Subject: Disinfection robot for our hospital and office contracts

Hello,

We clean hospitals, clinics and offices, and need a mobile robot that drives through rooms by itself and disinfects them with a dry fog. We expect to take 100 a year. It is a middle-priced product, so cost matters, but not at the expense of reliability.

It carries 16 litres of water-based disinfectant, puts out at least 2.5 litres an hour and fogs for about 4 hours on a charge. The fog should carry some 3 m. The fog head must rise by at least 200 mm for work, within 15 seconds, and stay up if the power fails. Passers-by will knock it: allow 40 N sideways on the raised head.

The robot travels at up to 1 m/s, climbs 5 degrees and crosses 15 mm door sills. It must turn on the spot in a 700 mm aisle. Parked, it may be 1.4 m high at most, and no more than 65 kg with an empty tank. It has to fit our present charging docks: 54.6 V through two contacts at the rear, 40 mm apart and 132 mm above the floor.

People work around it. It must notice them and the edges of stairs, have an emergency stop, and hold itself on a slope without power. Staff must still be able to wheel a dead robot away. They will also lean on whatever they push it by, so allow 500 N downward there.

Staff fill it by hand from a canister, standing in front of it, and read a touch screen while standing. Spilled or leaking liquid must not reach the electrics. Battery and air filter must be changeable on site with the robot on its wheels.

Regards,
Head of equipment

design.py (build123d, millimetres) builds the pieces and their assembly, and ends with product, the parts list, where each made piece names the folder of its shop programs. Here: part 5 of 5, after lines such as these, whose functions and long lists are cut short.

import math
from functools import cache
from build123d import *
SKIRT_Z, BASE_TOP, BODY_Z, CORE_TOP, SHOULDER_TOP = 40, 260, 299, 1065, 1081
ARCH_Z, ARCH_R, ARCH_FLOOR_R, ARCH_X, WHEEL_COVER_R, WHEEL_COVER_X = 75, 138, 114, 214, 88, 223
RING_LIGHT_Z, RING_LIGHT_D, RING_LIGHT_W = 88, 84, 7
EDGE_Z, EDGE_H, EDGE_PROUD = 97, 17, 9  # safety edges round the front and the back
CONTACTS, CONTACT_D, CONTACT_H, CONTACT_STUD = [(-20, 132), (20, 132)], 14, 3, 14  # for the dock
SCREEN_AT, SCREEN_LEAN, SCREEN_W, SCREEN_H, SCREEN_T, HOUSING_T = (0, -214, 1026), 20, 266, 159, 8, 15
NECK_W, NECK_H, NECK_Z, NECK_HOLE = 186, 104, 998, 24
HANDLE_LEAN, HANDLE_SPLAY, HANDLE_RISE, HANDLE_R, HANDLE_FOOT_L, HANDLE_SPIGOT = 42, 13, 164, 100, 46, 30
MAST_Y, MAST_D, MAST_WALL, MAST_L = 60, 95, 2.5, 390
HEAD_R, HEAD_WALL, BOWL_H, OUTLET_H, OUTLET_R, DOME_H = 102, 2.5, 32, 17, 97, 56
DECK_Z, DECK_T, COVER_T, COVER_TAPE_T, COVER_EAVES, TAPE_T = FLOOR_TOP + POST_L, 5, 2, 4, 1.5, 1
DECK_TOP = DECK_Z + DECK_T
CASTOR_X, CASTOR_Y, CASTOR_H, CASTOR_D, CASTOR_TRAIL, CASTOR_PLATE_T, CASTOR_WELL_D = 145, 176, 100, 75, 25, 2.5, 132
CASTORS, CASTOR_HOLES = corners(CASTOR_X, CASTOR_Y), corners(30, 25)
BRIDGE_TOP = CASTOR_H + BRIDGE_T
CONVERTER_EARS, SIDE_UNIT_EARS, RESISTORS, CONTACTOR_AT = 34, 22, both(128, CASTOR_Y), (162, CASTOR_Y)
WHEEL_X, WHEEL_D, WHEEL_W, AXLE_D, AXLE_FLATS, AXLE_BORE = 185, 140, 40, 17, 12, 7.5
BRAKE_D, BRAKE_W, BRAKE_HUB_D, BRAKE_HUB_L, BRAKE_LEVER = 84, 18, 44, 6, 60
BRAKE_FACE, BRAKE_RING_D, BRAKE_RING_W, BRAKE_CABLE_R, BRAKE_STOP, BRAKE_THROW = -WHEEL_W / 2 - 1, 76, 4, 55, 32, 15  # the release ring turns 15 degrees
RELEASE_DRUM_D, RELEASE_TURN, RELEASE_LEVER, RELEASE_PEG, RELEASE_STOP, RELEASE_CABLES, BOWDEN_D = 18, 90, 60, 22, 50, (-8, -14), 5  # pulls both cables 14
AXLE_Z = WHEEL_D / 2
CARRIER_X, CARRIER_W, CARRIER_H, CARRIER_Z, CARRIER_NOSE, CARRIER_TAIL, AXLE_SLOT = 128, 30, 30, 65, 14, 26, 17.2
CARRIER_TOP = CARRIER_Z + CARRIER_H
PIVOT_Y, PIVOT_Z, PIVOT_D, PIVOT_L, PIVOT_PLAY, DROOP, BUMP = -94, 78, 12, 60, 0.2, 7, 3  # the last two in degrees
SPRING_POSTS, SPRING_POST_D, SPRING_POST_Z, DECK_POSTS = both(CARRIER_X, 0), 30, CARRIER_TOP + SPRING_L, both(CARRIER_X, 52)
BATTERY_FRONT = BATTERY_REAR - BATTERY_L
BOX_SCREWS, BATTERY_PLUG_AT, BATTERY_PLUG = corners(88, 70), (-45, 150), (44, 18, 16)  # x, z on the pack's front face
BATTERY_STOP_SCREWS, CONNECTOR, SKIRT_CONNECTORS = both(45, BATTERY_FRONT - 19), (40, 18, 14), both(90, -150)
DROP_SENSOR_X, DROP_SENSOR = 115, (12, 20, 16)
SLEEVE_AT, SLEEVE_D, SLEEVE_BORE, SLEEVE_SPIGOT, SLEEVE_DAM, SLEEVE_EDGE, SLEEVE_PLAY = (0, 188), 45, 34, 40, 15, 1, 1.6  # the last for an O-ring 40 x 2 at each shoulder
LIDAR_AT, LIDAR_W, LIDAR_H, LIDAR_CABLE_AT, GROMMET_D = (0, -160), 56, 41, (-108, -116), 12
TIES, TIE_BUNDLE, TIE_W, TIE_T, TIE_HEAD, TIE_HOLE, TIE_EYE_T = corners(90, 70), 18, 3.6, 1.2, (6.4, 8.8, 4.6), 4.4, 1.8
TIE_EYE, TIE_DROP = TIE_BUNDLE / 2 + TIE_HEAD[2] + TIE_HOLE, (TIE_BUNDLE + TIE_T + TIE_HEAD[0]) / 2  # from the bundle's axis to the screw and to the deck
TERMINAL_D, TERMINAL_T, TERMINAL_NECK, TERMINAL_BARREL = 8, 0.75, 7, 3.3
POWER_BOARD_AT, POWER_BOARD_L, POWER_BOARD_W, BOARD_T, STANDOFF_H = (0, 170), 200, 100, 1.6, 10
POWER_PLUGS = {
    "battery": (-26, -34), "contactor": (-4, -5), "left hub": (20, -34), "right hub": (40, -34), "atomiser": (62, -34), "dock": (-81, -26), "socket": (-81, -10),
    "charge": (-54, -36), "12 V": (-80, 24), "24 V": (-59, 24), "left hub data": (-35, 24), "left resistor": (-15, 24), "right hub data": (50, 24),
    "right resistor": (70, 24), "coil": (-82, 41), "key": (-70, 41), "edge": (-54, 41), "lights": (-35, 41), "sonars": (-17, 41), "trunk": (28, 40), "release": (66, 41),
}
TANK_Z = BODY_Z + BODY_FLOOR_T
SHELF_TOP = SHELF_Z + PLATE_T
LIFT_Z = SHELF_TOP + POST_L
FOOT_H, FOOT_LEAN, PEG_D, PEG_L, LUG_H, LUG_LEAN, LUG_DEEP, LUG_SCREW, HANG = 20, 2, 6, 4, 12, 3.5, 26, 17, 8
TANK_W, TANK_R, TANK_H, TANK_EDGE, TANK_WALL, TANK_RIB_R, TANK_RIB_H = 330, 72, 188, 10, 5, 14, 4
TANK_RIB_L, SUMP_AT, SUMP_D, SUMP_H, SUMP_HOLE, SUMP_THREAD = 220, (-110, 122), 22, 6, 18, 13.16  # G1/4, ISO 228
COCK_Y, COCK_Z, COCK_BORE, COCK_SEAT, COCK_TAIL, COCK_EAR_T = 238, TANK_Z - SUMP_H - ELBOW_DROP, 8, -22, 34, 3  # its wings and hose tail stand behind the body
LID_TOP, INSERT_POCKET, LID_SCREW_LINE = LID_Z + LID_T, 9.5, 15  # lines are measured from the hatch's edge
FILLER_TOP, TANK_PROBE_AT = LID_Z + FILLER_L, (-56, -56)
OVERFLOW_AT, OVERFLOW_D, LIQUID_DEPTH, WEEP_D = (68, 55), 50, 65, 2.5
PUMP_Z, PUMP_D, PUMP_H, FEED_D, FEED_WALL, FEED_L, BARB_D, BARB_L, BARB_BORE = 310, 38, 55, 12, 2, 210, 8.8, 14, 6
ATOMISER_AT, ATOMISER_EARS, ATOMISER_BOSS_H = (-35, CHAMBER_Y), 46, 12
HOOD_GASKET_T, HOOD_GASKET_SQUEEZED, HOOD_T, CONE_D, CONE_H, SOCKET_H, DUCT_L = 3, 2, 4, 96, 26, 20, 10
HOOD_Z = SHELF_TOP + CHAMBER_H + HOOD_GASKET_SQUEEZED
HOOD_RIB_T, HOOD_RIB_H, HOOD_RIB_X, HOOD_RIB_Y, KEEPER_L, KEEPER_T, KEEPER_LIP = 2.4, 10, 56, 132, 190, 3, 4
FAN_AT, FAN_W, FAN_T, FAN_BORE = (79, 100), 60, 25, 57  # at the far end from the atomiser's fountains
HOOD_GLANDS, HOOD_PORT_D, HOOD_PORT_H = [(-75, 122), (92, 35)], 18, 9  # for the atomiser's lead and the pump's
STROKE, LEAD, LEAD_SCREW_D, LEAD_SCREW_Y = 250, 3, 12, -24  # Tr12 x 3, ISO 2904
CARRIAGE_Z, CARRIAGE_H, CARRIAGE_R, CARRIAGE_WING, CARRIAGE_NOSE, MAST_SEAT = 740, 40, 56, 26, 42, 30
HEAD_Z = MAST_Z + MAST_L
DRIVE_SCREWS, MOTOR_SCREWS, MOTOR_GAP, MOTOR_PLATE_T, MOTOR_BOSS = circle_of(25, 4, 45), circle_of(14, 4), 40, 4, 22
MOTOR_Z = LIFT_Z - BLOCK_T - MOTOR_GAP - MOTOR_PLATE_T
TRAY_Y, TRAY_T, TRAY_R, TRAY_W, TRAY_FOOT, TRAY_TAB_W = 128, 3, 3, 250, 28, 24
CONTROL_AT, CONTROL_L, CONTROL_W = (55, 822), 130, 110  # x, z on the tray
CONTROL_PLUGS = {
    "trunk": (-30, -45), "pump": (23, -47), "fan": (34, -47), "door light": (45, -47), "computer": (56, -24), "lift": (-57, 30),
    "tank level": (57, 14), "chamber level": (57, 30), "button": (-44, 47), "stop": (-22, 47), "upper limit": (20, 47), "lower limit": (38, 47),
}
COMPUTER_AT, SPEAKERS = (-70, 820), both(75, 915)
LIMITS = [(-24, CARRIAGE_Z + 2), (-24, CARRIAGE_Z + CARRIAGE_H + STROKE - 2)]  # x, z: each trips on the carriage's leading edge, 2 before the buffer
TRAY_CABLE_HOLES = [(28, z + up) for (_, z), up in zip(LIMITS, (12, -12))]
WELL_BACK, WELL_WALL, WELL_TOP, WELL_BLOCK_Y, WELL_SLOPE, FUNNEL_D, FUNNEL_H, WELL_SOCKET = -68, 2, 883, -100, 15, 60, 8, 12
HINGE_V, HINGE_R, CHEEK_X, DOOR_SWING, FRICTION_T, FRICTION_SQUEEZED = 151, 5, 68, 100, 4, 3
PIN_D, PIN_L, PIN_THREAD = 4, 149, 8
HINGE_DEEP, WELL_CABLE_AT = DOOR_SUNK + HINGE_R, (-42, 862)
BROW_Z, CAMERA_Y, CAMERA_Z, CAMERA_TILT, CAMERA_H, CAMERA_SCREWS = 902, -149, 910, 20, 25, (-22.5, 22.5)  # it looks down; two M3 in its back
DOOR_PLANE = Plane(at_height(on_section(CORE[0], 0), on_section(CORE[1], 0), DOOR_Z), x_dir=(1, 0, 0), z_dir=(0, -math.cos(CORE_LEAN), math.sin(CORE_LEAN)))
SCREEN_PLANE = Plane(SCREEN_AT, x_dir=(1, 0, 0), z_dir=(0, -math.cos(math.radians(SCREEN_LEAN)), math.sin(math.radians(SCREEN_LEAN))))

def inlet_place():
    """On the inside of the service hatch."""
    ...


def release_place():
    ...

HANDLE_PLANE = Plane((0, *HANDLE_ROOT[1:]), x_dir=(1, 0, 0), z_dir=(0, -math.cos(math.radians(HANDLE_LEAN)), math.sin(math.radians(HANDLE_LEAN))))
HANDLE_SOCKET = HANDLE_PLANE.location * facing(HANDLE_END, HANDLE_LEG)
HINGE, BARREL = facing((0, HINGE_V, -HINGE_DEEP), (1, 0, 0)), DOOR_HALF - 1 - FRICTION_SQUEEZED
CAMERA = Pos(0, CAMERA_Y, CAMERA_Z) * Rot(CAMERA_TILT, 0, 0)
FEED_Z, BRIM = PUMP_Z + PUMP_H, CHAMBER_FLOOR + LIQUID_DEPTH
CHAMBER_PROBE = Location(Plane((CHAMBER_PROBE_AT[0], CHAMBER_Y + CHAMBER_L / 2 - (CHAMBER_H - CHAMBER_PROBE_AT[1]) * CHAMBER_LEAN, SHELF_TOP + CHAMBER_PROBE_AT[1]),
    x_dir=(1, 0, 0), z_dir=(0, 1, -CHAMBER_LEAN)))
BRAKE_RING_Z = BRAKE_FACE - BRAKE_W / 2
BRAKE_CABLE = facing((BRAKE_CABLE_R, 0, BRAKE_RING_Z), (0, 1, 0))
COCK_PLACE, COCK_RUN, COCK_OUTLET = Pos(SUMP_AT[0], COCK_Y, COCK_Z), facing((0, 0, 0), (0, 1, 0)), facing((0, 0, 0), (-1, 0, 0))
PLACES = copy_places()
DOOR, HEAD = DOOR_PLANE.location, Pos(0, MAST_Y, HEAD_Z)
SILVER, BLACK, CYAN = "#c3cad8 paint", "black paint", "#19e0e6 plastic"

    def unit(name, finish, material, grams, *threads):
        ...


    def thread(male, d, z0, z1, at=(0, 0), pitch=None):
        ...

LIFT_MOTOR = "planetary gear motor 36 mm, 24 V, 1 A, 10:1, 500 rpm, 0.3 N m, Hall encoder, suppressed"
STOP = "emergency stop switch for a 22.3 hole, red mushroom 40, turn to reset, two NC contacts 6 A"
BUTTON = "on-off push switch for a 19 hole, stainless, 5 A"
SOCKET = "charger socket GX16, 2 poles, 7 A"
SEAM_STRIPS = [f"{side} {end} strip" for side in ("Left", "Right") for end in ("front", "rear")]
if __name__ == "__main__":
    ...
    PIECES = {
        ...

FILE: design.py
        "Lift motor": unit(LIFT_MOTOR, "steel", "steel and zinc", 380, *[thread(False, 3, 0, -7, at) for at in MOTOR_SCREWS]),
        "Lift motor shaft": unit(LIFT_MOTOR, "steel", "steel C45", 11),
        "Mast wiper": unit("lip wiper 95 x 103 x 6, EPDM, PTFE-coated lip", "black rubber", "rubber EPDM", 5),
        "Limit switch": unit("inductive limit switch, flat, 24 V, NPN, 5 mm on all metals", "dark grey plastic", "pbt", 10),
        "Computer": unit("fanless computer 12 V 25 W, with CAN, Wi-Fi, LTE, inertial sensor and audio amplifier", BLACK, "aluminium", 600),
        "Speaker": unit("enclosed loudspeaker 68 x 30, 8 ohm 3 W", "black plastic", "ABS", 30),
        "Depth camera": unit("stereo depth camera 90 x 25 x 25, USB, 5 V 2 W", "aluminium", "aluminium", 72, *[
            {**thread(False, 3, 0, 0), "from": [x, CAMERA_H / 2, CAMERA_H / 2], "to": [x, CAMERA_H / 2 - 4, CAMERA_H / 2]} for x in CAMERA_SCREWS
        ]),
        "Screen": unit("touch screen 11.6 inch, 1920 x 1080, 12 V 8 W", "#0c3340 plastic", "glass and steel", 480),
        "Stop button body": unit(STOP, "yellow plastic", "pa6", 14, thread(True, 22, -0.5, -13, pitch=1.5)),
        "Stop button head": unit(STOP, "red plastic", "pa6", 14),
        "Stop button nut": unit(STOP, "grey plastic", "pa6", 4, thread(False, 22, 0, 6, pitch=1.5)),
        "Stop button contacts": unit(STOP, "grey plastic", "pa6", 28),
        "Power button": unit(BUTTON, "stainless steel", "stainless steel 304", 25, thread(True, 19, 0, -16, pitch=1)),
        "Power button nut": unit(BUTTON, "nickel", "nickel brass", 4, thread(False, 19, 0, 3, pitch=1)),
        "Charge socket": unit(SOCKET, "nickel", "zinc alloy", 12, thread(True, 16, 0, 11.5, pitch=1)),
        "Charge socket nut": unit(SOCKET, "nickel", "brass", 1.4, thread(False, 16, 0, 2, pitch=1)),
    }
    PIECES["Door pin"]["threads"] = [thread(True, PIN_D, 0, PIN_THREAD), thread(True, PIN_D, PIN_L, PIN_L - PIN_THREAD)]

    # ============================================================ bodies and joints

    def some(name, *numbers):
        return [f"{name}-{k}" for k in numbers]

    def span(name, first, last):
        return some(name, *range(first, last + 1))

    def each(*names):
        return [copy for name in names for copy in span(name, 1, len(PLACES.get(name, [0])))]

    def xyz(vector):
        return [round(v, 4) for v in vector]

    SIDES = {"left": 1, "right": 2}
    CORNERS = {"front left": 1, "front right": 2, "rear left": 3, "rear right": 4}
    SHELLS = ["Front shell-1", "Left side panel-1", "Right side panel-1", "Rear shell-1"]
    SKIRTS = ["Front skirt-1", "Rear skirt-1"]
    HANDLE_FEET = ["Left handle foot-1", "Right handle foot-1"]
    HEAD_PIECES = each("Head bowl", "Fog tube", "Outlet ring", "Head dome", "Nozzle", "Head screw", "Plug screw")

    BODIES = {
        "frame": [],
        "mast": each("Carriage", "Carriage bush", "Lead nut", "Nut screw", "Mast", "Mast screw") + HEAD_PIECES,
        "lead screw": each("Lead screw", "Bearing inner ring", "Bearing nut", "Coupling", "Coupling screw", "Lift motor shaft"),
        "fan": ["Fan rotor-1"],
        "door": ["Door-1", "Door lens-1", "LED module-4"],
        "drain cock": ["Drain cock plug-1"],
        "brake release": ["Release drum-1", "Release lever-1"],
    }
    JOINTS = [
        {"name": "mast", "type": "slide", "on": "frame", "moves": "mast", "at": [0, MAST_Y, CARRIAGE_Z], "axis": [0, 0, 1], "range": [0, STROKE]},
        {"name": "lead screw", "type": "hinge", "on": "frame", "moves": "lead screw", "at": [0, LEAD_SCREW_Y, LIFT_Z], "axis": [0, 0, 1]},
        {"name": "fan", "type": "hinge", "on": "frame", "moves": "fan", "at": [*FAN_AT, HOOD_Z + HOOD_T], "axis": [0, 0, 1]},
        {"name": "door", "type": "hinge", "on": "frame", "moves": "door", "at": xyz((DOOR * HINGE).position), "axis": [-1, 0, 0], "range": [0, DOOR_SWING],
            "holds_by": ["Friction ring-1", "Door-1"]},
        {"name": "drain cock", "type": "hinge", "on": "frame", "moves": "drain cock", "at": xyz(COCK_PLACE.position), "axis": [0, 1, 0],
            "range": [0, 90], "holds_by": ["Drain cock plug-1", "Drain cock-1"]},
        {"name": "brake release", "type": "hinge", "on": "frame", "moves": "brake release", "at": xyz(release_place().position), "axis": xyz(Plane(release_place()).z_dir),
            "range": [0, RELEASE_TURN], "holds_by": ["Release drum-1", "Release body-1"]},
    ]
    STOPS = [
        {"joint": "mast", "at": 0, "between": ["Carriage bush-1", "Lift buffer-1"]},
        {"joint": "mast", "at": STROKE, "between": ["Carriage-1", "Lift buffer-3"]},
        {"joint": "door", "at": 0, "between": ["Door-1", "Filler well-1"]},
        {"joint": "door", "at": DOOR_SWING, "between": ["Door-1", "Brow-1"]},
    ]
    DRIVES = [
        {"joint": "mast", "by": ["Lift motor-1", "Lift motor shaft-1"], "rated": 180, "peak": 360, "speed": 25},  # 0.3 N m through a screw of 30% efficiency, which locks itself
        {"joint": "fan", "by": ["Fan frame-1", "Fan rotor-1"], "rated": 0.002, "peak": 0.004, "speed": 27000},
    ]
    COUPLES = [{"follows": "lead screw", "drive": "mast", "ratio": -360 / LEAD, "between": ["Lead screw-1", "Lead nut-1"], "unit": True}]
    WHEELS, SPRINGS = [], []
    for side, k in SIDES.items():
        carrier, wheel, lever, x = f"{side} carrier", f"{side} wheel", f"{side} brake lever", 2 * k - 3
        BODIES[carrier] = [
            *(f"{name}-{k}" for name in ("Wheel carrier", "Pivot pin", "Pivot screw", "Axle clamp", "Hub motor stator", "Hub motor brake")), f"Rubber buffer-{k + 2}",
            *span("Clamp screw", 4 * k - 3, 4 * k), *span("Hub motor bearing", 2 * k - 1, 2 * k),
        ]
        BODIES[wheel] = some("Hub motor rotor", k) + some("Hub motor tyre", k)
        BODIES[lever] = some("Hub motor brake lever", k)
        JOINTS += [
            {"name": f"{side} suspension", "type": "hinge", "on": "frame", "moves": carrier, "at": [x * CARRIER_X, PIVOT_Y, PIVOT_Z], "axis": [1, 0, 0],
                "range": [-DROOP, BUMP]},
            {"name": wheel, "type": "hinge", "on": carrier, "moves": wheel, "at": [x * WHEEL_X, 0, AXLE_Z], "axis": [1, 0, 0]},
            {"name": lever, "type": "hinge", "on": carrier, "moves": lever, "at": [x * (WHEEL_X + BRAKE_RING_Z), 0, AXLE_Z], "axis": [x, 0, 0], "range": [0, BRAKE_THROW]},
        ]
        COUPLES += [{"follows": lever, "drive": "brake release", "ratio": BRAKE_THROW / RELEASE_TURN, "cable": True}]
        STOPS += [
            {"joint": f"{side} suspension", "at": -DROOP, "between": [f"Wheel carrier-{k}", f"Rubber buffer-{k}"]},
            {"joint": f"{side} suspension", "at": BUMP, "between": [f"Rubber buffer-{k + 2}", f"Spring post-{k}"]},
        ]
        DRIVES += [{"joint": wheel, "by": [f"Hub motor stator-{k}", f"Hub motor rotor-{k}"], "rated": 8.5, "peak": 25.5, "speed": 820, "brake": True}]  # 1 m/s
        WHEELS += [[wheel, f"Hub motor tyre-{k}"]]
        SPRINGS += [{"copy": f"Suspension spring-{k}", "from": ["frame", [x * CARRIER_X, 0, SPRING_POST_Z]], "to": [carrier, [x * CARRIER_X, 0, CARRIER_TOP]]}]
    for corner, k in CORNERS.items():
        fork, wheel, (x, y) = f"{corner} swivel", f"{corner} castor", CASTORS[k - 1]
        BODIES[fork], BODIES[wheel] = some("Castor fork", k), some("Castor wheel", k)
        JOINTS += [
            {"name": fork, "type": "hinge", "on": "frame", "moves": fork, "at": [x, y, CASTOR_H], "axis": [0, 0, 1]},
            {"name": wheel, "type": "hinge", "on": fork, "moves": wheel, "at": [x, y + CASTOR_TRAIL, CASTOR_D / 2], "axis": [1, 0, 0]},
        ]
        WHEELS += [[wheel, f"Castor wheel-{k}"]]

    # ============================================================ joins

    def joined(how, pieces, hosts):
        """The pieces are shared out evenly among the hosts, in order."""
        return [[piece, hosts[k * len(hosts) // len(pieces)], how] for k, piece in enumerate(pieces)]

    JOINS = [
        *joined("press", each("Carrier bush"), each("Pivot block")),
        *joined("press", each("Pivot pin"), each("Wheel carrier")),
        *joined("press", each("Dowel"), ["Bearing block-1"]),
        *joined("press", each("Carriage bush"), ["Carriage-1"]),
        *joined("press", ["Lead screw bush-1"], ["Top plate-1"]),
        *joined("press", each("Lift buffer"), 2 * each("Guide rod")),
        *joined("press", each("Block insert", "Lug insert", "End insert"), each("Fixing block", "End block", "Side lug", "End block")),  # knurled, and set in hot
        *joined("press", each("Hood insert"), ["Mist chamber-1"]),  # likewise
        *joined("press", each("Hatch insert"), each("Hatch boss")),  # likewise
        *joined("press", each("Lid insert"), ["Tank-1"]),  # likewise
        *joined("press", 2 * ["Drain tube-1"], each("Drain elbow", "Drain cock")),  # their collets and O-rings are left out
        *joined("weld", ["Sump fitting-1"], ["Tank-1"]),  # spun in
        *joined("press", each("Pipe seal"), ["Tank lid-1"]),
        *joined("press", each("Riser seal", "Riser", "Inlet filter"), each("Hood", "Riser seal", "Inlet duct")),
        *joined("press", each("Pump", "Feed spout"), ["Feed hose-1"]),
        *joined("clamp", each("Hose clip"), ["Feed hose-1"]),
        *joined("rests", ["Feed spout-1"], ["Mist chamber-1"]),  # the pump hangs on it
        *joined("press", ["Filler cap-1"], ["Filler pipe-1"]),  # pulled out by hand for filling; it has no joint here
        *joined("press", ["Mast wiper-1", "Fog seal-1"], ["Shoulder cover-1", "Riser collar-1"]),  # each is sprung into its groove, and is tight there
        *joined("glue", each("Skirt foot"), SKIRTS),
        *joined("glue", each("Fixing block"), each("Side skirt", "Filler well")),
        *joined("glue", each("Skirt lug", "Side lug"), SKIRTS + each("Side skirt")),
        *joined("glue", HANDLE_FEET, ["Handle-1"]),
        *joined("glue", each("Brow", "Filler pipe", "Well strip"), ["Filler well-1"]),
        *joined("glue", each("Centre lens", "Corner lens") + span("Sonar", 1, 3), SKIRTS[:1]),
        *joined("glue", each("Safety edge"), SKIRTS),
        *joined("glue", span("Sonar", 4, 5), SKIRTS[1:]),
        *joined("glue", each("Drop sensor"), SKIRTS),
        *joined("glue", each("LED module"), each("Centre lens", "Corner lens", "Door lens")),
        *joined("glue", each("Ring light"), each("Side skirt")),
        *joined("glue", each("Shell foot"), SHELLS),
        *joined("glue", each("Shell lug"), SHELLS),
        *joined("glue", each("Hatch boss"), ["Rear shell-1"]),
        *joined("glue", ["Hood keeper-1"], ["Mist chamber-1"]),
        *joined("glue", 2 * each("Cover tape"), ["Deck-1", "Base top cover-1"]),
        *joined("glue", 2 * each("Vent tape"), SHELLS[1:3] + each("Side vent")),
        *joined("glue", each("Battery pad", "Chamber level probe"), each("Battery box", "Mist chamber")),  # these and the next four are self-adhesive
        *joined("glue", each("Tank gasket", "Tank pad"), ["Tank lid-1"]),
        *joined("glue", each("Hood gasket", "Tray kerb"), each("Mist chamber", "Body floor")),
        *joined("glue", each("Line connector"), each("Deck", "Deck", "Shelf")),
        *joined("glue", each(*SEAM_STRIPS), SHELLS[1:3]),
        *joined("glue", ["Screen-1"], ["Screen housing-1"]),  # on thin tape, which is left out
        *joined("glue", ["Riser collar-1", "Fog tube-1"], ["Riser-1", "Head bowl-1"]),
        *joined("glue", ["Camera window-1", "Door lens-1"], ["Brow-1", "Door-1"]),
        *joined("glue", each("Nozzle"), ["Head dome-1"]),
        *joined("glue", each("Head bowl", "Head dome"), ["Outlet ring-1"]),  # a bead of sealant on both rims and round each screw
        *joined("glue", ["Mast-1"], ["Carriage-1"]),  # retaining compound takes up the play; the two screws pin it
    ]

    # ============================================================ order of assembly

    ABOVE, BELOW, FRONT, BEHIND = (0, 0, 1), (0, 0, -1), (0, -1, 0), (0, 1, 0)

    def put(pieces, way=ABOVE, travel=120):
        return {"put": pieces, "from": xyz(way), "travel": travel}

    def first(*pieces):
        return {"put": list(pieces)}

    def along(name, numbers, sense=1, travel=40, axis=(0, 0, 1)):
        """Each copy comes along an axis of its own place."""
        places = [PLACES[name][k - 1] for k in numbers]
        return [put(some(name, k), ((place * Pos(*axis)).position - place.position) * sense, travel) for k, place in zip(numbers, places)]

    def group(name, steps, way=ABOVE, travel=300, **how):
        """Built aside, then put in as one."""
        return [{"group": name, "steps": steps}, {"put": [f"@{name}"], **how} if how else put([f"@{name}"], way, travel)]

    def castors(*numbers):
        units = [put([f"Castor {part}-{k}" for part in ("plate", "fork", "wheel")], BELOW) for k in numbers]
        return [*units, put(span("Castor screw", 4 * numbers[0] - 3, 4 * numbers[-1]), BELOW)]

    def castor_bracket(side, k, converter):
        return group(f"{side} bracket", [first(f"Castor bracket-{k}"), *castors(k), put([converter]), put(span("Converter screw", 2 * k - 1, 2 * k))])

    def drive_unit(side, k):
        hub = [f"Hub motor {part}-{k}" for part in ("stator", "rotor", "tyre", "brake", "brake lever")] + span("Hub motor bearing", 2 * k - 1, 2 * k)
        blocks = [group(f"pivot block {i}", [first(f"Pivot block-{i}"), put(some("Carrier bush", i), (-way, 0, 0))], (way, 0, 0), 120)
            for i, way in ((2 * k - 1, -1), (2 * k, 1))]
        return group(f"{side} drive", [
            first(f"Wheel carrier-{k}"), put(some("Pivot pin", k), (1, 0, 0)), put(some("Pivot screw", k) + some("Rubber buffer", k + 2)), *blocks[0], *blocks[1],
            put(hub, BELOW), put(some("Axle clamp", k), BELOW), put(span("Clamp screw", 4 * k - 3, 4 * k), BELOW),
        ])

    def bond(name, numbers):
        return along(name, numbers, -1, axis=(1, 0, 0))

    def side_skirt(side, k):
        out, two = (3 - 2 * k, 0, 0), (2 * k - 1, 2 * k)
        fixings = [*bond("Fixing block", two), *bond("Side lug", two), put(some("Block insert", *two), BELOW), put(some("Lug insert", *two))]
        return group(f"{side} skirt", [first(f"Side skirt-{k}"), *fixings, put(some("Ring light", k), out)], out)

    def skirt_fixings(k):
        return [step for name in ("Skirt foot", "Skirt lug", "Drop sensor") for step in bond(name, (2 * k - 1, 2 * k))]

    def end_block(k):
        return group(f"end block {k}", [first(f"End block-{k}"), put(some("Block insert", k + 6), BELOW), *along("End insert", [k])])

    def hatch_boss(k):
        return group(f"hatch boss {k}", [first(f"Hatch boss-{k}"), *along("Hatch insert", [k])], FRONT, 150)

    def shell(name, k, out, fittings):
        """Goes on a little high, then drops: the pegs enter the body floor, the lugs land on the top plate."""
        blocks = [step for piece in ("Shell foot", "Shell lug") for step in bond(piece, (2 * k - 1, 2 * k))]
        return group(name, [first(SHELLS[k - 1]), *blocks, *fittings], path=[[0, 0, HANG], [300 * v for v in out]])

    def handle_feet():
        x, y, z = Plane(HANDLE_SOCKET).z_dir
        return [put([foot], (side * x, -y, -z)) for foot, side in zip(HANDLE_FEET, (1, -1))]

    def terminals():
        return [{**step, "put": step["put"] + some("Terminal sleeve", k)} for k, step in enumerate(along("Ring terminal", (1, 2)), 1)]

    def panel_part(names, name, sense):
        return {**along(name, [1], sense, 70)[0], "put": names}

    ORDER = [
        first("Floor plate-1"),
        put(span("Bridge post", 1, 10) + some("Frame post", 1, 2, 3, 4, 13, 14) + span("Rubber buffer", 1, 2)),
        put(span("Floor screw", 1, 10) + some("Post screw", 1, 2, 3, 4, 29, 30), BELOW),
        *castor_bracket("left", 1, "Converter 12 V-1"),
        *castor_bracket("right", 2, "Converter 24 V-1"),
        *group("rear bridge", [
            first("Castor bridge-1"), *castors(3, 4), put(each("Braking resistor", "Contactor") + span("Board standoff", 1, 6)), put(each("Unit screw")),
        ]),
        put(each("Bridge screw"), travel=200),
        *(step for k in CORNERS.values() for step in end_block(k)),
        put(span("Block screw", 7, 10), BELOW),
        put(["Power board-1"], travel=200),
        put(span("Board screw", 1, 6), travel=200),
        *group("battery box", [first("Battery box-1"), put(["Battery pad-1"], FRONT, 250)]),
        put(each("Battery box screw"), travel=250),
        *(step for side in SIDES.items() for step in drive_unit(*side)),
        put(span("Floor screw", 11, 18), BELOW),
        put(each("Suspension spring"), travel=200),
        *group("deck", [
            first("Deck-1"), put(["Lidar-1", "Grommet-1"]), put(each("Lidar screw", "Cable tie", "Spring post"), BELOW, 160), put(each("Tie screw"), BELOW, 160),
            put(span("Line connector", 1, 2), BELOW, 160), put(each("Deck screw")),
        ]),
        put(span("Post screw", 31, 32)),
        *side_skirt("right", 1),
        *side_skirt("left", 2),
        put(span("Block screw", 1, 4), BELOW),
        put(each("Skirt screw")),
        put(each("Cover tape")),
        put(["Base top cover-1"]),
        put(each("Gap spacer")),
        *group("sleeve", [first("Cable sleeve-1"), put(["Deck seal-1"], BELOW)]),
        put(["Sleeve seal-1"]),
        *group("body floor", [first("Body floor-1"), put(span("Frame post", 5, 8) + ["Tray kerb-1"]), put(span("Post screw", 5, 8), BELOW)]),
        put(each("Body bolt"), travel=300),
        *group("tank", [
            first("Tank-1"),
            put(["Sump fitting-1"], BELOW),
            put(each("Drain elbow stud", "Drain elbow"), BELOW),
            put(each("Lid insert")),
            *group("tank lid", [first("Tank lid-1"), put(["Tank gasket-1"], BELOW), put(each("Pipe seal", "Tank pad"))]),
            put(each("Lid screw", "Tank level probe"), travel=220),
        ]),
        *group("drain", [first("Drain cock-1", "Drain cock plug-1"), put(["Drain tube-1"], FRONT), put(["Drain gutter-1"], BELOW)], BEHIND),
        put(each("Cock screw"), travel=250),
        *group("fogger", [
            first("Shelf-1"),
            put(span("Frame post", 9, 12) + ["Line connector-3"]),
            put(span("Post screw", 9, 12), BELOW),
            *group("chamber", [first("Mist chamber-1"), put(each("Hood insert", "Atomiser"), travel=150), put(each("Atomiser screw"), travel=150),
                put(["Chamber level probe-1"], BEHIND)]),
            put(each("Chamber screw"), BELOW),
            *group("feed", [first("Feed hose-1"), put(["Hose clip-1"], BELOW), put(["Hose clip-2"]), put(["Pump-1"], BELOW), put(["Feed spout-1"])], travel=450),
            put(["Hood gasket-1"]),
            put(["Hood keeper-1"], FRONT),
            *group("hood", [
                first("Hood-1"), put(each("Cable gland", "Riser seal")), put(each("Fan frame", "Fan rotor")),
                put(["Inlet duct-1"]), put(each("Fan screw")),
                *group("riser", [first("Riser-1"), *group("collar", [first("Riser collar-1"), put(["Fog seal-1"])])]),
            ], path=[[0, KEEPER_LIP + 0.5, 0], [0, 0, 300]]),
            {"put": each("Hood screw"), "path": [[0, 0, 13], [0, 8, 0], [300, 0, 0]]},
        ]),
        put(span("Post screw", 13, 16), travel=250),
        *group("lift", [
            first("Lift plate-1"),
            put(each("Upright", "Guide rod")),
            put(span("Rod washer", 1, 2), BELOW),
            put(span("Post screw", 17, 20) + span("Rod screw", 1, 2), BELOW),
            *group("bearing block", [first("Bearing block-1"), put(each("Dowel")), *(put([f"Bearing inner ring-{k}", f"Bearing outer ring-{k}"]) for k in (2, 1))], BELOW),
            put(span("Drive screw", 1, 4) + span("Lift buffer", 1, 2), travel=350),
            put(["Lead screw-1", "Lead nut-1"], travel=380),
            put(["Bearing nut-1"], BELOW),
            put(["Coupling-1"] + each("Motor standoff"), BELOW),
            *group("lift motor", [first("Lift motor-1", "Lift motor shaft-1"), put(["Motor plate-1"]), put(each("Motor screw"))], BELOW),
            put(span("Drive screw", 5, 8), BELOW),
            put(each("Coupling screw"), (1, 0, 0), 200),
            *group("carriage", [
                first("Carriage-1"), put(each("Carriage bush"), BELOW), put(["Mast-1"]), *along("Mast screw", (1, 2)),
            ], travel=350),
            put(each("Nut screw") + span("Lift buffer", 3, 4), travel=420),
            *group("well", [
                first("Filler well-1"), *bond("Fixing block", (5, 6)), put(span("Block insert", 5, 6), BELOW, 200), put(["Filler pipe-1"], BELOW),
                put(["Well strip-1"], FRONT),
                *group("brow", [first("Brow-1"), put(["Camera window-1"], DOOR_PLANE.z_dir), put(["Depth camera-1"], (1, 0, 0)),
                    *along("Camera screw", (1, 2))]),
            ], FRONT),
            put(span("Block screw", 5, 6), BELOW, 200),
        ], travel=520),
        put(span("Post screw", 21, 24), travel=420),
        *group("tray", [first("Electronics tray-1"), put(each("Limit switch", "Tray grommet"), FRONT), put(each("Limit switch screw"), FRONT)], BEHIND),
        put(each("Tray screw"), travel=420),
        put(span("Board standoff", 7, 12) + each("Computer", "Speaker"), BEHIND),
        put(each("Computer screw", "Speaker screw"), BEHIND),
        put(["Control board-1"], BEHIND),
        put(span("Board screw", 7, 12), BEHIND),
        {"put": ["Filler cap-1"], "path": [[0, 0, 75], [0, -200, 0]]},
        *group("door", [first("Door-1"), put(["Door lens-1"], -DOOR_PLANE.z_dir), put(["LED module-4"], -DOOR_PLANE.z_dir)], DOOR_PLANE.z_dir),
        put(each("Friction ring"), DOOR_PLANE.z_dir),
        put(["Door pin-1"], (1, 0, 0), 260),
        *along("Pin nut", (1, 2)),
        *group("top plate", [
            first("Top plate-1"), put(span("Bridge post", 11, 14), BELOW), put(span("Bracket screw", 1, 4)), put(each("Handle bracket"), BELOW),
            put(span("Bracket screw", 5, 8), BELOW),
        ]),
        put(span("Rod washer", 3, 4)),
        put(span("Post screw", 25, 28) + span("Rod screw", 3, 4) + ["Lead screw bush-1", "Guide ring-1"]),
        put(each("Guide ring screw")),
        *shell("left panel", 2, (-1, 0, 0), [*along("Vent tape", (1, 2)), *along("Side vent", [1]), put(each(*SEAM_STRIPS[:2]), (1, 0, 0))]),
        *shell("right panel", 3, (1, 0, 0), [*along("Vent tape", (3, 4)), *along("Side vent", [2]), put(each(*SEAM_STRIPS[2:]), (-1, 0, 0))]),
        *shell("front shell", 1, FRONT, [put(["Screen housing-1"], FRONT), *along("Neck screw", range(1, 5)), put(["Screen-1"], SCREEN_PLANE.z_dir)]),
        *shell("rear shell", 4, BEHIND, [
            panel_part(each("Stop button body", "Stop button head"), "Stop button body", 1), *along("Stop button nut", [1]), *along("Stop button contacts", [1], -1),
            *along("Power button", [1], travel=60), *along("Power button nut", [1]), *along("Charge socket", [1], -1), *along("Charge socket nut", [1]),
            panel_part(each("Release body", "Release drum"), "Release body", -1), *along("Release nut", [1]), *along("Release lever", [1]),
            *(step for k in range(1, 5) for step in hatch_boss(k)),
        ]),
        put(each("Lug screw")),
        *(put(each(name), Plane(inlet_place()).z_dir) for name in ("Inlet filter", "Service hatch")),
        *along("Hatch screw", range(1, 5)),
        *group("handle", [first("Handle-1"), *handle_feet()]),
        put(each("Handle screw")),
        *group("shoulder", [first("Shoulder cover-1"), put(["Mast wiper-1"])]),
        put(each("Shoulder screw")),
        *group("head", [
            first("Head dome-1"), *along("Nozzle", (1, 2, 3), -1, 14), put(["Outlet ring-1"], BELOW), put(["Head bowl-1"], BELOW),
            put(each("Head screw"), BELOW), put(["Fog tube-1"], BELOW),
        ], travel=400),
        *along("Plug screw", (1, 2)),
        # With every lead plugged in, the battery goes in and the two ends are shut, as they are in service
        put(each("Battery", "Battery plug"), FRONT, 400),
        put(["Battery stop-1"], FRONT, 200),
        {"put": each("Battery stop screw"), "path": [[0, 0, 10], [0, -200, 0]]},
        *group("front skirt", [
            first("Front skirt-1"), *skirt_fixings(1), put(each("Centre lens", "Corner lens"), BEHIND, 150), *along("LED module", (1, 2, 3)),
            *along("Sonar", (1, 2, 3), -1), put(["Safety edge-1"], FRONT, 150),
        ], FRONT),
        *group("rear skirt", [
            first("Rear skirt-1"), *skirt_fixings(2), *along("Sonar", (4, 5), -1), *along("Charging contact", (1, 2)),
            *along("Contact nut", (1, 2)), *terminals(), *along("Contact nut", (3, 4)), put(["Safety edge-2"], BEHIND, 150),
        ], BEHIND),
        *along("End screw", range(1, 5)),
    ]

    # ============================================================ cables

    def cable(d, *points, finish="black rubber"):
        """Through points on the frame; a point on another body is (body, point)."""
        stations = [p if isinstance(p[0], str) else ("frame", p) for p in points]
        spots = [Vector(p) for _, p in stations]
        legs = [(b - a).normalized() for a, b in zip(spots, spots[1:])]
        ways = [legs[0], *((a + b).normalized() for a, b in zip(legs, legs[1:])), legs[-1]]
        return {"d": d, "finish": finish, "through": [[body, xyz(spot), xyz(way)] for (body, _), spot, way in zip(stations, spots, ways)]}

    def power(plug, lift=26):
        """Rises from a plug on the power board."""
        x, y = POWER_PLUGS[plug]
        return [(x, POWER_BOARD_AT[1] + y, BRIDGE_TOP + STANDOFF_H + BOARD_T + z) for z in (8, 8 + lift)]

    def control(plug):
        """Leaves a plug on the control board toward the back."""
        x, z = CONTROL_PLUGS[plug]
        return [(CONTROL_AT[0] - x, TRAY_Y + TRAY_T + STANDOFF_H + BOARD_T + y, CONTROL_AT[1] + z) for y in (7, 22)]

    def into(name, k, *heights):
        """Points on the axis of a copy's place."""
        return [tuple((PLACES[name][k - 1] * Pos(0, 0, z)).position) for z in heights]

    def in_ties(side, dx, dz):
        """From back to front through the two ties under the deck."""
        x, y = TIES[-1]
        return [(side * x + dx, reach, DECK_Z - TIE_DROP + dz) for reach in (y + 10, y - 15, 15 - y, -y - 10)]

    def up_the_sleeve(x, y):
        return [(x, SLEEVE_AT[1] + y, z) for z in (DECK_Z - 22, BODY_Z + SLEEVE_DAM + 12)]

    def under_lift_plate(x):
        return [(0.85 * x, 181, 744), (x, 166, 714), (x, 135, 700), (x, 75, 700)]

    def round_the_lift(z, x=-146):
        """From the front to the back, outside the left uprights."""
        return [(-120, -107, z), (x, -78, z), (x, 15, z), (x, 100, z)]

    def on_door(*point):
        return "door", tuple(DOOR_PLANE.from_local_coords(point))

    def off_the_battery(x, top):
        """From the top of its plug up and back over the box."""
        y = BATTERY_FRONT - BATTERY_PLUG[2] / 2
        return [(x, y, BATTERY_PLUG_AT[1] + BATTERY_PLUG[1] / 2), (x, y, 174), (x, y + 14, top - 4), (x, y + 50, top), (x, 85, top)]

    def connector(k, end):
        """Leaves one end of an in-line connector."""
        return [tuple((PLACES["Line connector"][k - 1] * Pos(end * (CONNECTOR[0] / 2 + out), 0, CONNECTOR[2] / 2)).position) for out in (0, 12)]

    def past_the_hatch(x, y):
        """Upward beside the service opening."""
        return [(0.45 * x, y + 4, 440), (0.92 * x, y + 2, 520), (x, y, 600), (x, y - 2, 715)]

    def on_release(*point):
        return tuple((PLACES["Release body"][0] * Pos(*point)).position)

    def bowden(side, s, *way):
        """From the release's drum down the sleeve to a brake's lever."""
        r, z, brake = RELEASE_DRUM_D / 2, RELEASE_CABLES[s < 0], PLACES["Hub motor brake"][s > 0] * BRAKE_CABLE
        ends = [(f"{side} {body}", tuple((brake * Pos(0, 0, up)).position)) for body, up in (("carrier", BRAKE_STOP + 20), ("carrier", BRAKE_STOP - 6), ("brake lever", 4))]
        return cable(BOWDEN_D, ("brake release", on_release(r, 0, z)), on_release(r, 12 - RELEASE_STOP, z), on_release(r, -RELEASE_STOP - 20, z),
            *up_the_sleeve(s * 11.5, 4)[::-1], *way, *ends, finish="dark grey plastic")

    def through_gland(k):
        """From above, down into the chamber."""
        return [(*HOOD_GLANDS[k], HOOD_Z + z) for z in (HOOD_PORT_H + GLAND_TOP + 8, HOOD_PORT_H + GLAND_TOP, -10)]

    COMPUTER_Y, GLAND_TOP, BOTH_SIDES = TRAY_Y + TRAY_T + 20, 22, (("left", -1), ("right", 1))
    CABLES = [
        cable(8, *off_the_battery(-45, 200), (-30, 124, 186), *power("battery")[::-1], finish="red rubber"),
        cable(4, *off_the_battery(-60, 190), (-56, 122, 180), *power("charge")[::-1]),
        cable(3, *off_the_battery(-30, 188), (-45, 150, 188), (-68, 203, 176), *power("key")[::-1]),
        cable(8, *power("contactor"), (20, 168, 182), (80, 172, 198), (132, CASTOR_Y, 196), (CONTACTOR_AT[0] - 11, CASTOR_Y, 174),
            (CONTACTOR_AT[0] - 11, CASTOR_Y, BRIDGE_TOP + 52), finish="red rubber"),
        cable(3, *power("coil"), (-62, 218, 182), (110, 218, 182), (152, 212, 160), (160, 204, 140), (CONTACTOR_AT[0], CASTOR_Y + 16, 136)),
        *(cable(6, *power(plug), *way, *in_ties(s, 0, -4), (s * 102, -130, 222), (s * 138, -168, 175), (s * CASTOR_X, -CASTOR_Y, BRIDGE_TOP + 32))
          for plug, s, way in (("12 V", -1, [(-84, 172, 200), (-90, 122, 230)]), ("24 V", 1, [(-30, 172, 205), (70, 135, 228)]))),
        *(cable(7, (f"{side} carrier", (s * (CARRIER_X - CARRIER_W / 2 - 4), 0, AXLE_Z)), (f"{side} carrier", (s * 98, 2, AXLE_Z + 3)), (s * 86, 16, 100),
            (s * 96, 75, 168), (s * 72, 118, 192), (s * 44, 134, 176), *power(f"{side} hub", 16)[::-1])
          for side, s in BOTH_SIDES),
        *(cable(4, (s * 72, 118, 192), (s * 50, 170, 182), *power(f"{side} hub data")[::-1]) for side, s in BOTH_SIDES),
        *(cable(3, *((f"{side} carrier", (s * 150, 0, AXLE_Z + BRAKE_D / 2 + z)) for z in (0, 12)), (s * 156, 35, 155), (s * 140, 85, 180), (s * 60, 172, 186),
            *power(f"{side} hub data")[::-1]) for side, s in BOTH_SIDES),
        *(cable(4, *power(f"{side} resistor"), (s * 98, 186, 174), (x, y, 145), (x, y, BRIDGE_TOP + 18)) for (side, s), (x, y) in zip(BOTH_SIDES, RESISTORS)),
        *(cable(3, *power("dock"), (-60, 180, 178), (x, 228, 180), *[tuple((place * Pos(up, 0, TERMINAL_BARREL / 2)).position) for up in (30, 17)])
          for (x, _), place in zip(CONTACTS, PLACES["Ring terminal"])),
        *(cable(3, *power("sonars"), (s * 100, 200, 176), *into("Sonar", k, -30, -14)) for k, s in ((4, -1), (5, 1))),
        cable(3, *power("sonars"), (30, 185, 205), (92, 125, 240), *in_ties(1, 4.5, 4), *connector(2, -1)[::-1]),
        cable(3, *connector(2, 1), (112, -200, 220), (138, -196, 178), *into("Sonar", 3, -30, -14)),
        cable(3, *into("Sonar", 3, -14, -30), (70, -218, 160), (-70, -218, 160), *into("Sonar", 2, -30, -14)),
        cable(3, *into("Sonar", 2, -14, -30), (-50, -236, 125), (-8, -237, 94), *into("Sonar", 1, -24, -14)),
        *(cable(2.5, *into("Sonar", sonar, -14, -30), (s * 104, end * 236, 134), (s * 90, end * 247, 112), (s * 90, end * 247, 70),
            tuple((PLACES["Drop sensor"][k - 1] * Pos(-DROP_SENSOR[0] / 2, s * end * DROP_SENSOR[1] / 2, 10)).position))
          for k, sonar, s, end in ((1, 2, -1, -1), (2, 3, 1, -1), (3, 5, 1, 1), (4, 4, -1, 1))),
        cable(3, *power("edge"), (0, 175, 205), (90, 135, 234), *in_ties(1, 5, -1), *connector(2, -1)[::-1]),
        cable(3, *connector(2, 1), (80, -200, 220), (70, -208, 178), (60, -232, 116), (60, -243, EDGE_Z + EDGE_H / 2 + 4), (60, -256, EDGE_Z + EDGE_H / 2 + 4)),
        cable(3, *power("edge", 14), (-58, 229, 136), (-60, 236, 118), (-60, 243, EDGE_Z + EDGE_H / 2 + 4), (-60, 256, EDGE_Z + EDGE_H / 2 + 4)),
        cable(2.5, *power("lights"), (-50, 180, 212), (-92, 125, 240), *in_ties(-1, -3, 3), *connector(1, -1)[::-1]),
        cable(2.5, *connector(1, 1), (-70, -200, 210), (-8, -208, 150), *into("LED module", 1, 18, 4)),
        *(cable(2.5, *into("LED module", 1, 4, 18), (s * 60, -222, 112), (s * 80, -214, 86), (s * 112, -215, 80), *into("LED module", k, 13, 4)) for k, s in ((2, -1), (3, 1))),
        *(cable(2.5, *power("lights"), (s * 60, 160, 208), (s * 160, 75, 215), (s * 195, 10, 190), (s * 209, 0, 150), (s * 214, 0, 129),
            (s * WHEEL_COVER_X, 0, RING_LIGHT_Z + (RING_LIGHT_D - RING_LIGHT_W) / 2)) for s in (-1, 1)),
        cable(12, *power("trunk"), *up_the_sleeve(0, 9), *past_the_hatch(142, 182), (122, 187, 758), (96, 182, 774), *control("trunk")[::-1]),
        bowden("left", -1, (-45, 174, 200), (-120, 128, 205), (-156, 62, 200), (-156, -22, 180)),
        bowden("right", 1, (45, 176, 200), (118, 130, 200), (150, 78, 172)),
        cable(3, *power("release"), (36, 196, 190), *up_the_sleeve(0, -3), (-18, 204, 420), on_release(-15, -30, -8), on_release(-15, -14, -8)),
        cable(4, *power("socket"), (-45, 172, 190), *up_the_sleeve(0, -12), (25, 180, 362), *into("Charge socket", 1, -34, -12)),
        cable(5.5, *power("atomiser"), (28, 165, 190), *up_the_sleeve(10, -5), (-4, 180, 470), (-18, 177, 520), *connector(3, 1)[::-1]),
        cable(5.5, *connector(3, -1), (-128, 160, 550), (-112, 166, 630), (-86, 166, 688), (-77, 144, 708), *through_gland(0),
            (-73, 128, 575), (-66, 128, 548), (-60, ATOMISER_AT[1] + 38, 538)),
        cable(4, (0, LIDAR_AT[1] + LIDAR_W / 2, 267), (-12, -118, 267), (-80, -115, 268), (-101, -116, 270), (*LIDAR_CABLE_AT, DECK_TOP + 2), (*LIDAR_CABLE_AT, DECK_Z - 3),
            (-103, -104, 237), *in_ties(-1, 3, 3)[::-1], (-78, 125, 234), (-28, 168, 208),
            *up_the_sleeve(-10, -5), *past_the_hatch(-140, 178), (-105, 172, 740), (-72, COMPUTER_Y + 4, 746), (-70, COMPUTER_Y, COMPUTER_AT[1] - 58)),
        cable(5, *control("pump"), *under_lift_plate(121), (104, 46, 701), *through_gland(1), (84, 42, 600), (79, 46, 570), (79, 46, 480), (79, 46, PUMP_Z + PUMP_H)),
        cable(5, *control("lift"), (118, 182, 820), *under_lift_plate(130), (126, 5, 680), (92, -20, 620), (45, LEAD_SCREW_Y, 568), (15, LEAD_SCREW_Y, MOTOR_Z - 97)),
        cable(4, *control("chamber level"), (-10, 186, 825), (-110, 184, 770), (-140, 170, 720), (-140, 170, 620), (-110, 178, 574), (-40, 178, 572),
            *(tuple((CHAMBER_PROBE * Pos(0, 0, z)).position) for z in (20, 7))),
        cable(4, *control("tank level"), (-8, 186, 810), *under_lift_plate(-120), (-120, 5, 680), (-100, -38, 610), (-58, -54, 550), (*TANK_PROBE_AT, LID_TOP + 16)),
        cable(2.5, *control("fan"), (24, 176, 738), (26, 164, 690), (32, 128, 662), (FAN_AT[0] - FAN_W / 2, FAN_AT[1] + 14, HOOD_Z + HOOD_T + 12)),
        *(cable(3, *control(plug), *way, (x + 2, 146, z), (x, TRAY_Y, z), (x - 8, TRAY_Y - 7, (z + end) / 2), (x - 22, TRAY_Y - 5, end))
          for plug, way, (x, z), (_, end) in zip(("lower limit", "upper limit"), ([(16, 180, 845), (30, 172, 766)], [(34, 172, 895), (32, 156, 995)]), TRAY_CABLE_HOLES, LIMITS)),
        cable(2.5, *control("door light"), (-10, 186, 800), (-40, 186, 885), (-125, 162, 890), *round_the_lift(885)[::-1], (-74, -63, 875), (-48, -56, WELL_CABLE_AT[1]),
            (WELL_CABLE_AT[0], WELL_BACK - 1, WELL_CABLE_AT[1]), (-41, -95, 860), (-33, -132, 846),
              on_door(-25, 85, -28), on_door(-10, 40, -16), on_door(0, -55, -14), on_door(0, -77.5, -12)),
        cable(5, *control("computer"), (0, 182, 775), (-30, 178, 742), (-45, COMPUTER_Y + 2, 746), (-45, COMPUTER_Y, COMPUTER_AT[1] - 58)),
        cable(5, *control("stop"), (60, 180, 890), (15, 170, 908), (0, 167, 926), (0, 167, 941)),
        cable(3, *control("button"), (95, 172, 895), (80, 158, 935), *into("Power button", 1, -48, -37)),
        cable(4, *(tuple((CAMERA * Pos(x, 5, CAMERA_H / 2)).position) for x in (-45, -60)), (-78, -120, 920), *round_the_lift(915), (-142, 145, 870), (-134, COMPUTER_Y, 853), (COMPUTER_AT[0] - 50, COMPUTER_Y, 850)),
        cable(6, tuple(SCREEN_PLANE.from_local_coords((0, -28, -SCREEN_T))), (0, -185, NECK_Z), (0, -150, NECK_Z), *round_the_lift(955, -143), (-150, 140, 860),
            (-140, COMPUTER_Y, 815), (COMPUTER_AT[0] - 50, COMPUTER_Y, 808)),
        cable(2.5, (-70, COMPUTER_Y, 878), (-72, 146, 889), (-75, 140, 900)),
        cable(2.5, (-35, COMPUTER_Y, 878), (-22, 150, 890), (40, 146, 886), (56, 141, 890), (60, 140, 900)),
    ]

    product = {
        "name": "Indoor disinfection service robot",
        "yearly": 100,
        "pieces": PIECES,
        "bodies": BODIES,
        "joins": JOINS,
        "joints": JOINTS,
        "stops": STOPS,
        "couples": COUPLES,
        "springs": SPRINGS,
        "drives": DRIVES,
        "rolls": {"along": list(FRONT), "wheels": WHEELS},
        "tools": [{"on": "Tank-1", "at": [0, 0, TANK_Z + TANK_H / 2], "payload_kg": 16}],
        "carries": [{"on": ["Tank-1"], "newtons": 160}],
        # Rails
        #   48 V, 30 A fuse: the battery, switched by the power button through its protection board.
        #   Charging, 3 A, 5 A fuse: from the dock's contacts or the socket, through diodes, to the battery's own charge port. Each source is sensed; the robot doesn't drive on the cord.
        #   48 V behind the contactor: two hub motors (5.5 A, 16.5 A peak, 15 A fuses) and the atomiser (3.8 A, 5 A fuse).
        #     It is precharged through 33 ohm (1.7 A), and sensed: the contactor closes on 4 V or less, and a bus that stays up while it is open is a weld, which bars the next start.
        #   12 V converter, 5 A fuse: computer, and through it screen, lidar, depth camera and speakers (3.6 A).
        #   24 V converter, 4 A fuse: control board (5 V 0.5 A and 3.3 V made there), level probes and limit switches; the base's lights and the safety edges' loops on a 1 A fuse.
        #   24 V behind the stop button: lift motor (1 A; limited to 2 A going up and to 0.7 A, about 135 N, coming down), pump and fan; and, through the brake release's switch, the hubs' enable inputs.
        #   24 V behind the stop button's second contact: the contactor's coil and both wheel brakes (0.4 A each to open).
        # Drivers and inputs
        #   Hub motors: their own drivers and encoders, on CAN; XT30 and a data plug on the power board, and from there a braking resistor each.
        #   Wheel brakes: through the data plugs. They close when the stop button is pressed, the controller resets or the power goes. The lever on the back opens both, to wheel the robot by hand.
        #   Safety edges: the front one's loop feeds both hubs' forward-limit inputs, the rear one's their reverse-limit inputs, and both feed the controller.
        #     Pressed, or with a broken lead, an edge stops the hubs and bars travel toward its own side only; the robot then moves off the other way.
        #   Lift motor and its encoder: DRV8871 on the control board, six cores. Its screw locks itself, so it has no brake.
        #   Pump, fan, brakes, lights, contactor coil and the atomiser's enable: a MOSFET each on the control board; the last four through the trunk.
        #   Limit switches and level probes: three cores each to the control board. Sonars and drop sensors (RS485): power board, then the trunk.
        #   Stop button: one contact cuts the 24 V drives and the hubs' enable, the other the contactor's coil, the precharge and the brakes.
        # Speeds
        #   1 m/s only while lidar and depth camera see clear floor beyond the 0.7 m that a stop takes on a wet floor; 0.6 m/s while fogging.
        #   0.3 m/s wherever only the drop sensors watch the floor; 0.1 m/s backward and within 0.5 m of an obstacle, which a safety edge must stop within its 9 mm;
        #     at the back within 6 mm, as the charging contacts stand 3 mm proud.
        "cables": CABLES,
        "order": ORDER,
        "show": [
            {"move": {"door": DOOR_SWING}, "seconds": 0.7},
            {"move": {"door": 0}, "seconds": 0.6},
            {"light": True, "move": {"roll": 300}, "seconds": 1.2},
            {"light": True, "move": {"mast": STROKE}, "seconds": 1.4},
            {"light": True, "move": {"roll": 700, "fan": 1440}, "seconds": 1.4, "steady": True},
            {"light": True, "move": {"mast": 0}, "seconds": 1},
        ],
        "spec": {
            "grams": 60500,
            "size": [530, 462, 1245],
            "volts": 48,
            "watts": 290,
            "run_hours": 4,
            "loads": [{"on": "Handle-1", "newtons": 500, "way": list(BELOW), "at": xyz(HANDLE_PLANE.from_local_coords((0, HANDLE_RISE)))}],  # a person leans on it
            "flows": [
                *({"of": "air", "bar": 0.001, "in": [*FAN_AT, HOOD_Z - 5], "out": xyz(out), "bore": clear} for out, clear in (
                    (into("Nozzle", 1, -4)[0], 8), ((0, MAST_Y - OUTLET_R + 1.5, HEAD_Z + BOWL_H + OUTLET_H / 2), 4))),  # one of three nozzles, one of six slots
                {"of": "water", "bar": 0.05, "in": [*OVERFLOW_AT, PUMP_Z + 4], "out": [OVERFLOW_AT[0], OVERFLOW_AT[1] + OVERFLOW_D / 2 + 7, SHELF_TOP + BRIM + 12],
                    "bore": 5},
                {"of": "water", "bar": 0.03, "in": [*SUMP_AT, TANK_Z - SUMP_H + 4], "out": [SUMP_AT[0] - COCK_TAIL + 4, COCK_Y, COCK_Z],
                    "open": {"drain cock": 90}, "shut": {"drain cock": 0}, "bore": 6},
            ],
        },
    }
